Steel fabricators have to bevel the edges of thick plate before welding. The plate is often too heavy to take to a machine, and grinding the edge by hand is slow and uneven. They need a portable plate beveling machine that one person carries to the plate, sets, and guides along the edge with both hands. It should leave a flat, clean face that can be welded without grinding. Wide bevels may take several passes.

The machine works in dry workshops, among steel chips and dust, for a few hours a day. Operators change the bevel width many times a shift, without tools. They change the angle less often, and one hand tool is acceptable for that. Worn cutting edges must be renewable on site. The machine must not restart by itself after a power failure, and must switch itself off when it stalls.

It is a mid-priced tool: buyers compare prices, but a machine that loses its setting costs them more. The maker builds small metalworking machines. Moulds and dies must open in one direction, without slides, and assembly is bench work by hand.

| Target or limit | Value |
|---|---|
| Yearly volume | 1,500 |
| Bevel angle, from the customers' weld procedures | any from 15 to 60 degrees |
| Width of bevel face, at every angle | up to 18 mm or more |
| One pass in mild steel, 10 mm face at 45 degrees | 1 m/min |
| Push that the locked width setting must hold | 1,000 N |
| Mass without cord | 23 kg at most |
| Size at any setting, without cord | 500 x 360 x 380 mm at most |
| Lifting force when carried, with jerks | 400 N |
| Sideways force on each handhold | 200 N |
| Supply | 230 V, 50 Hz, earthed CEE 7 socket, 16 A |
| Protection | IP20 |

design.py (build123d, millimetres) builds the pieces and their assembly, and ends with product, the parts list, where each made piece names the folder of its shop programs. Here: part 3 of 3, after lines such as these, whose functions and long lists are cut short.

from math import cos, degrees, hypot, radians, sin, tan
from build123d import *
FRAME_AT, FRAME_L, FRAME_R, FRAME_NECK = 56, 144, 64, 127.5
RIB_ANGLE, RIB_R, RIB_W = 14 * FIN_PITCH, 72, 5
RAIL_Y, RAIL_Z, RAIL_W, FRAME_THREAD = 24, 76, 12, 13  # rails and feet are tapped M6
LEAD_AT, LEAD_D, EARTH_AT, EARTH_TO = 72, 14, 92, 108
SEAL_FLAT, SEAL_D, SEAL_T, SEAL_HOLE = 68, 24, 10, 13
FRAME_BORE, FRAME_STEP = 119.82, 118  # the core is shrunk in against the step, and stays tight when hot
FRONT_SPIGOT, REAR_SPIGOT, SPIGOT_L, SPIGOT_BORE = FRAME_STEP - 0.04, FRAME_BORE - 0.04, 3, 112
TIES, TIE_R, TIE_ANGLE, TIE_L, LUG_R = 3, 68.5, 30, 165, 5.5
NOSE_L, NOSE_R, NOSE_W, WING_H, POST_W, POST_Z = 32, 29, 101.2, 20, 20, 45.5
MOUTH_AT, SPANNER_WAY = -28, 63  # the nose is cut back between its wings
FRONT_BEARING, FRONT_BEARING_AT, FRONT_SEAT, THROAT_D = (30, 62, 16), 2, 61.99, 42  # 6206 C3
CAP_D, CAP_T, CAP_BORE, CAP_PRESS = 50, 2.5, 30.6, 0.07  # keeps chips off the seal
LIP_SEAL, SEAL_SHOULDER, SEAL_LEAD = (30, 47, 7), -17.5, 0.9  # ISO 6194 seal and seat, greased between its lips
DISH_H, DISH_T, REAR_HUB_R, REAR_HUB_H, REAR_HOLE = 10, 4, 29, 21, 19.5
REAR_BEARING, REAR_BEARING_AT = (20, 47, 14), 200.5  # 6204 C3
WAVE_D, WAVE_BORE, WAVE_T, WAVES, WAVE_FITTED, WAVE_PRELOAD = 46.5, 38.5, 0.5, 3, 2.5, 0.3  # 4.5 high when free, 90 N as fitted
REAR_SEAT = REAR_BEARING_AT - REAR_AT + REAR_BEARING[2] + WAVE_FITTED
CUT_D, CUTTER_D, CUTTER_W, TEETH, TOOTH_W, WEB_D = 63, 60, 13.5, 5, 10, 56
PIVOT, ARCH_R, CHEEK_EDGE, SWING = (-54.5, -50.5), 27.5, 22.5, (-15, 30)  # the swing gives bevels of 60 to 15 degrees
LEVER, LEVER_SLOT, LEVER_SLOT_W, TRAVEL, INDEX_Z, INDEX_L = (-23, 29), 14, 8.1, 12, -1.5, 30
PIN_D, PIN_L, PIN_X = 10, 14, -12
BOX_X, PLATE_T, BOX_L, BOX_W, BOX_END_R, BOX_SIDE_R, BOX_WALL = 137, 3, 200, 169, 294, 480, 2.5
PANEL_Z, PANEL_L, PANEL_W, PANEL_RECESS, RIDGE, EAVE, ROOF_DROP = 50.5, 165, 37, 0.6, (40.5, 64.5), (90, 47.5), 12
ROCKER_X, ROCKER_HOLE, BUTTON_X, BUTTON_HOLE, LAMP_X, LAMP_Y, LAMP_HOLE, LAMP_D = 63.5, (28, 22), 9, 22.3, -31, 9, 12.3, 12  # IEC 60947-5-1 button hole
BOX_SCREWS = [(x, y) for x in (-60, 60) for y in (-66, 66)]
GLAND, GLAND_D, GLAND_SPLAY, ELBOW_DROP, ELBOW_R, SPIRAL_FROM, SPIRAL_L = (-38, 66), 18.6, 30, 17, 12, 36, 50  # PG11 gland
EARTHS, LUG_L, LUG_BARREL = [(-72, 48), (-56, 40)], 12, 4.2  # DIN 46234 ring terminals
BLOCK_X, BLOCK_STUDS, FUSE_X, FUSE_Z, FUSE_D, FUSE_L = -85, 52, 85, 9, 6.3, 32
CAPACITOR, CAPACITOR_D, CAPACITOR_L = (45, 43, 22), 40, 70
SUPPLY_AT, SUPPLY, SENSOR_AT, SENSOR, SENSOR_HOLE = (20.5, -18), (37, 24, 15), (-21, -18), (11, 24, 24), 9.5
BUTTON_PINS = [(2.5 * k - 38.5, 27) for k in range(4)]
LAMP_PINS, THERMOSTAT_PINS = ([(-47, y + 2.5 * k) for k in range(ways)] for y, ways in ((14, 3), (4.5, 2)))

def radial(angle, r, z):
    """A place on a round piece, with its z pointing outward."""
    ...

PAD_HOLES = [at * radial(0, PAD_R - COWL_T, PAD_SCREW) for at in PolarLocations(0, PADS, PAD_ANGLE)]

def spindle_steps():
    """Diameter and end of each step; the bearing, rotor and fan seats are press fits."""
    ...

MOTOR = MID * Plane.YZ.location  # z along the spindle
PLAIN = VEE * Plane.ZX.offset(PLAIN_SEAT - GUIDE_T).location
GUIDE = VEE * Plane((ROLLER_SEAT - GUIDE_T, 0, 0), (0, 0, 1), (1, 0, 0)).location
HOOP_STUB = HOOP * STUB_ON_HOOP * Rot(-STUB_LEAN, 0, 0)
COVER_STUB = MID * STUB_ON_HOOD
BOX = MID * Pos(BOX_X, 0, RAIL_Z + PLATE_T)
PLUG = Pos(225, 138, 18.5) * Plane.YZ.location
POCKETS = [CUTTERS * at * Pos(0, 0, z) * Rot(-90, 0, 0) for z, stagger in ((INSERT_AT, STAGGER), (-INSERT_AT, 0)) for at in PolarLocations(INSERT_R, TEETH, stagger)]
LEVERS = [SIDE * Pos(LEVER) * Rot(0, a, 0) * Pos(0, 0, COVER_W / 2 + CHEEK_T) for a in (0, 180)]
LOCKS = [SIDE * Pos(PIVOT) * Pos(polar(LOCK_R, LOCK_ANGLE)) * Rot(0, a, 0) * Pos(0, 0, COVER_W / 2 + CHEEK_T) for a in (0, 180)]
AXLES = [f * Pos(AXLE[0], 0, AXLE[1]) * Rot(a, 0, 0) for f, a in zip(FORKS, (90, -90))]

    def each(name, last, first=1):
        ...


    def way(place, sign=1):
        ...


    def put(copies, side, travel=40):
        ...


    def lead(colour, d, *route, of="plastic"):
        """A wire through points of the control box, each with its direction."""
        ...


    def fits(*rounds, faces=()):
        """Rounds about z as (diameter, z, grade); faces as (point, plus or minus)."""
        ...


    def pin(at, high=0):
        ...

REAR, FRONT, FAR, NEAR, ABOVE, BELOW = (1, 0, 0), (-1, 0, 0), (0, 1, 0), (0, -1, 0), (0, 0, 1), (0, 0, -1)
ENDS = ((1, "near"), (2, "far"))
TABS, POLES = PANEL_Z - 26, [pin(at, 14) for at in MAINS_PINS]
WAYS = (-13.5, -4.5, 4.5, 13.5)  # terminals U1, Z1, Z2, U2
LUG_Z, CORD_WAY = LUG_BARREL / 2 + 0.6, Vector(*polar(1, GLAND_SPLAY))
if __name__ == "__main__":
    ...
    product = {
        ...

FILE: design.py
        "cables": [  # the cord is 3 m long, and the leads reach the board by plugs
            lead("black", 8.4, (PLUG.position - BOX.position, FRONT), ((66, 128, -85), ABOVE),
                 *[(Vector(*GLAND, -PLATE_T - ELBOW_DROP) + CORD_WAY * along, -CORD_WAY) for along in (SPIRAL_FROM + SPIRAL_L, ELBOW_R)],
                 ((*GLAND, ELBOW_R - PLATE_T - ELBOW_DROP), ABOVE), ((*GLAND, 6), ABOVE), of="rubber"),
            lead("green", 2.8, ((GLAND[0] - 2, GLAND[1], 6), ABOVE), ((-44, 56, 32), NEAR), ((EARTHS[0][0] + LUG_L, EARTHS[0][1], LUG_Z), FRONT)),
            lead("green", 2.8, ((EARTHS[1][0], EARTHS[1][1] - LUG_L, LUG_Z), NEAR), ((-34, 11, 9), REAR), ((EARTH_TO + 3 - BOX_X, 0, 0), BELOW),
                 ((EARTH_AT + LUG_L - BOX_X, 0, SEAL_FLAT + LUG_Z - RAIL_Z - PLATE_T), FRONT)),
            lead("brown", 2.8, ((GLAND[0] + 1, GLAND[1] - 2, 6), ABOVE), ((-36, 36, 8), NEAR), ((20, 18, 6), REAR), ((FUSE_X - 4, 18, FUSE_Z), REAR)),
            lead("brown", 2.8, ((FUSE_X - 4, -18, FUSE_Z), FRONT), ((ROCKER_X + 5.5, 5.5, TABS), ABOVE)),
            lead("blue", 2.8, ((GLAND[0] + 1, GLAND[1] + 2, 6), ABOVE), ((-40, 36, 8), NEAR), ((20, 14, 6), REAR), ((ROCKER_X + 5.5, -5.5, TABS), ABOVE)),
            lead("brown", 2.8, ((ROCKER_X - 5.5, 5.5, TABS), BELOW), ((42, -20, 34), NEAR), (POLES[2], BELOW)),
            lead("blue", 2.8, ((ROCKER_X - 5.5, -5.5, TABS), BELOW), ((52, -34, 34), NEAR), (POLES[0], BELOW)),
            lead("brown", 2.8, (POLES[3], ABOVE), ((31, -45, 38), NEAR), ((10, -65, 30), FRONT),
                 *[(pin(SENSOR_AT, SENSOR[2] / 2) + (x, 0), FRONT) for x in (8, -8)], ((-62, -35, 30), FRONT), ((BLOCK_X, WAYS[0], 14), BELOW)),
            lead("blue", 2.8, (POLES[1], ABOVE), ((24, -58, 36), FRONT), ((-40, -54, 37), FRONT), ((BLOCK_X, WAYS[3], 14), BELOW)),
            lead("brown", 2.2, ((BLOCK_X - 4, WAYS[0], 14), ABOVE), ((BLOCK_X - 4, WAYS[1], 14), BELOW)),
            *[lead("black", 2.2, ((CAPACITOR[0] - CAPACITOR_L - 8, CAPACITOR[1] + y, CAPACITOR[2]), FRONT), ((BLOCK_X + 4, to, 14), BELOW)) for y, to in zip((-6, 6), WAYS[2:])],
            *[lead("white", 2.2, ((LEAD_AT - BOX_X, y / 4, -28), ABOVE), ((LEAD_AT - BOX_X, y / 4, 1), ABOVE), ((BLOCK_X + 7, y, 9), FRONT)) for y in WAYS],
            *[lead("red", 1.4, ((LEAD_AT - BOX_X + 2.5, y, -28), ABOVE), ((LEAD_AT - BOX_X + 2.5, y, 4), ABOVE), ((-55, y - 24, 24), NEAR), (pin(at), BELOW)) for y, at in zip((-1, 1), THERMOSTAT_PINS)],
            *[lead("grey", 1.4, (pin(at), ABOVE), ((BUTTON_X - 18, 8 * k - 12, 20), REAR)) for k, at in enumerate(BUTTON_PINS)],
            *[lead("grey", 1.4, (pin(LAMP_PINS[k]), ABOVE), ((LAMP_X + x, y, PANEL_Z - 22), ABOVE)) for n, y in ((1, LAMP_Y), (2, -LAMP_Y)) for k, x in ((0, -2), (n, 2))],
        ],
        "order": [
            {"put": ["Front shield-1"]}, *[put(f"Steel insert-{k}", side) for k, side in enumerate((FAR, NEAR, ABOVE), 1)],
            put(["Front bearing inner ring-1", "Front bearing outer ring-1"], REAR, 80), put("Bore circlip-1", REAR, 60),
            {"group": "rotor", "steps": [{"put": ["Spindle-1"]}, put("Rotor-1", REAR, 190),  # the two are then balanced as one
                                         put(["Rear bearing inner ring-1", "Rear bearing outer ring-1"], REAR, 60)]},
            put("@rotor", REAR, 150), put("Spindle circlip-1", FRONT, 90), put("Shaft seal-1", FRONT, 90), put("Nose cap-1", FRONT, 90),
            {"group": "stator", "steps": [{"put": ["Motor frame-1"]}, put("Stator-1", REAR, 150), put("Set screw, thread lock-1", ABOVE),
                                          put("Rating plate-1", way(MOTOR * radial(RIB_ANGLE, 0, 0))), put(each("Drive rivet", 2), way(MOTOR * radial(RIB_ANGLE, 0, 0)))]},
            put("@stator", REAR, 210), put("Preload washer-1", REAR), put("Rear shield-1", REAR, 60),
            put(each("Tie lock washer", TIES), REAR), put(each("Tie bolt", TIES), REAR, 210),
            put("Fan-1", REAR), put("Fan circlip-1", REAR), put("Fan cover-1", REAR, 60),
            *[put(f"Fan cover screw, thread lock-{k + 1}", way(MOTOR * at)) for k, at in enumerate(PAD_HOLES)],
            {"group": "carrier", "steps": [{"put": ["Skid-1"]}, put(each("Frame bracket", 2), ABOVE), put("Hoop-1", FRONT, 100), put("Hoop stub-1", way(HOOP_STUB)),
                                           {"put": ["Hoop sleeve-1"], "in_place": "opened"}, put("Grip-2", way(HOOP_STUB), 120), put(each("Skid plug", 2), FRONT)]},
            {"put": ["@carrier"], "path": [[0, 0, -25], [420, 0, 0]]}, put(each("Foot washer", 4), BELOW), put(each("Foot screw, thread lock", 4), BELOW),
            {"group": "electrics", "steps": [
                {"put": ["Bottom plate-1"]}, put(each("Standoff", 5) + each("Clinch stud", 8), BELOW),
                *[put(copies, ABOVE) for copies in (["Capacitor bracket-1", "Terminal block-1", "Fuse holder-1"], each("Fixing nut", 6), "Mains fuse-1")],
                put("Capacitor-1", FRONT, 15), put("Capacitor lock washer-1", REAR), put("Capacitor nut-1", REAR), put("Cord gland-1", BELOW), put("Gland nut-1", ABOVE),
                *[put(each(piece, 2), ABOVE) for piece in ("Earth lock washer", "Earth lug", "Earth nut")]]},
            *[put(copies, ABOVE) for copies in ("Earth lock washer-3", "Earth lug-3", "Earth screw-1", "Lead seal-1", "@electrics", "Lead bush-1",
                                                each("Plate lock washer", 4), each("Plate screw", 4))],
            {"group": "module", "steps": [{"put": ["Control board-1"]}, put(["Power supply-1", "Current transformer-1"], ABOVE)]},
            put("@module", ABOVE), put(each("Board screw, thread lock", 5), ABOVE), put("Box gasket-1", ABOVE),
            {"group": "panel", "steps": [
                {"put": ["Box cover-1"]}, put(each("Thread insert", 4), BELOW), put(["Power switch-1", "Power rocker-1"], ABOVE),
                put(["Start stop switch-1", "Start button-1", "Stop button-1"], ABOVE, 50), put("Ring nut-1", BELOW, 60), put("Contact block-1", BELOW, 60),
                put(["Motor lamp-1", "Overload lamp-1"], ABOVE), put(each("Lamp nut", 2), BELOW)]},
            {"put": ["@panel"], "path": [[0, 0, 45], [260, 0, 0]]},
            *[{"put": [f"Plate {piece}-{k}"], "path": [[0, 0, -18], [0, 2 * y, 0]]} for k, (_, y) in enumerate(BOX_SCREWS, 5) for piece in ("lock washer", "screw")],
            put("Key-1", FAR),
            *[step for k, body in enumerate(("Inner cutter-1", "Outer cutter-1"), 1) for step in (
                {"group": f"cutter {k}", "steps": [{"put": [body]}, *[put(f"{piece}-{n + 1}", way(POCKETS[n]), travel)
                 for n in range(TEETH * (k - 1), TEETH * k) for piece, travel in (("Carbide insert", 5), ("Insert screw", 30))]]},
                put(f"@cutter {k}", FRONT))],
            *[put(copy, FRONT) for copy in ("End washer-1", "End screw, thread lock-1")],
            {"group": "knob", "steps": [{"put": ["Depth screw-1"]}, put("Depth knob-1", ABOVE)]},  # moulded over the screw
            put("@knob", ABOVE, 60),
            {"group": "roller guide", "steps": [
                {"put": ["Roller guide-1"]}, put(each("Roller bracket", 2), way(GUIDE)),
                put(each("Bracket screw", 4), way(GUIDE, -1)), put(each("Bracket lock washer", 4), way(GUIDE)), put(each("Bracket nut", 4), way(GUIDE)),
                *[step for k, end in ENDS for step in (
                    {"group": f"{end} roller", "steps": [{"put": [f"Roller-{k}"]}, put(f"Roller bush-{2 * k - 1}", way(AXLES[k - 1])), put(f"Roller bush-{2 * k}", way(AXLES[k - 1], -1))]},
                    put(f"@{end} roller", way(GUIDE)), put(f"Roller axle-{k}", way(AXLES[k - 1]), 80))]]},
            {"group": "cover", "steps": [  # the guides are screwed on last, so that the mountings take their places from the cheeks, over 0.2 mm shims
                {"put": ["Hood-1"]}, put("Near cheek-1", NEAR), put("Far cheek-1", FAR), put("Cover stub-1", way(COVER_STUB)), put("Stop pin-1", FAR),
                put("Grip-1", way(COVER_STUB), 120),
                *[step for k, end in ENDS for step in (
                    {"group": f"{end} mounting", "steps": [{"put": [f"{end.title()} mounting-1"]}, put(each("Guide pin", 2 * k, 2 * k - 1), way(LOCKS[k - 1]))]},
                    {"put": [f"@{end} mounting"], "path": [-8 * way(LOCKS[k - 1]), [0, 0, -70]]},
                    *[put(copy, way(LOCKS[k - 1])) for copy in (f"Clamp washer-{k + 2}", f"Clamp lock washer-{k + 2}", f"Angle screw-{k}")])],
                put("@roller guide", way(GUIDE, -1), 80), put(each("Guide screw, thread lock", 8, 5), way(GUIDE, -1)),
                put("Plain guide-1", way(GUIDE, -1), 60), put(each("Guide screw, thread lock", 4), way(PLAIN, -1))]},
            put("@cover", FRONT, 130), put("Catch lock washer-1", NEAR), put("Catch screw-1", NEAR),
            *[put(copies, way(LEVERS[k - 1]), 22) for k, _ in ENDS for copies in (f"Clamp washer-{k}", f"Clamp lock washer-{k}", [f"Lever stud-{k}", f"Lever handle-{k}"])],
            put("Mains plug-1", FAR, 60),
        ],
        "show": [
            {"move": {"power": 14, "near lever": 60, "far lever": 60, "near angle lock": 90, "far angle lock": 90}, "seconds": 0.6},
            {"move": {"angle": SWING[1]}, "seconds": 0.8}, {"move": {"angle": 7.5}, "seconds": 0.6},
            {"move": {"knob": 2160}, "seconds": 1.5},
            {"move": {"near lever": 0, "far lever": 0, "near angle lock": 0, "far angle lock": 0}, "seconds": 0.6},
            {"move": {"power": 0}, "seconds": 0.2}, {"move": {"start": 3}, "seconds": 0.2}, {"light": True, "move": {"start": 0}, "seconds": 0.2},
            {"move": {"spindle": 2880, "near roller": 720, "far roller": 720}, "seconds": 2, "steady": True},
        ],
        "stands": False,  # held in use; set down, it leans back a degree and rests on the roller guide and the skid
        "tolerances": {
            "Motor frame": fits((FRAME_BORE, FRAME_L / 2, "H8"), (FRAME_STEP, 10, "H8"), faces=[([FRAME_R - 2, 0, z], 0.1) for z in (0, FRAME_L)]),
            "Front shield": fits((FRONT_SPIGOT, FRAME_AT + 1, "h8"), (FRONT_SEAT, FRONT_BEARING_AT + 8, "JS6"), (LIP_SEAL[1], SEAL_SHOULDER - 3, "H8"), (CAP_D, MOUTH_AT + 1, "H7"),
                                 faces=[([FRONT_SEAT / 2 - 2, 0, FRONT_BEARING_AT], 0.1), *[([x * NOSE_W / 2, LEVER[1], PIN_X], 0.03) for x in (-1, 1)]]),
            "Rear shield": fits((REAR_SPIGOT, -1, "h8"), (REAR_BEARING[1], DISH_H, "H7"), faces=[([WAVE_BORE / 2, 0, REAR_SEAT], 0.1)]),
            "Spindle": fits(*[(d, end - 5, "h5") for d, end in spindle_steps()[2::4]],
                            faces=[([FRONT_BEARING[0] / 2 + 1, 0, FRONT_BEARING_AT + FRONT_BEARING[2]], 0.1), ([REAR_BEARING[0] / 2 + 1, 0, REAR_BEARING_AT], 0.1)]),
            "Nose cap": fits((CAP_D + CAP_PRESS, 1, "h7")),
        },
        "spec": {"size": [446, 323, 315], "grams": 20500, "volts": 230, "watts": 1600, "ip": 20, "rpm": 2780,
                 "work": [{"drive": "knob", "by": "hand", "out": "depth", "travel": 10.5, "newtons": 200}],
                 "loads": [{"joint": "spindle", "newton_metres": 5.5}, {"joint": "near lever", "newtons": 100},
                           {"on": "Hoop-1", "newtons": 400, "way": ABOVE}, *[{"on": copy, "newtons": 200, "way": FAR} for copy in each("Grip", 2)]]},
    }
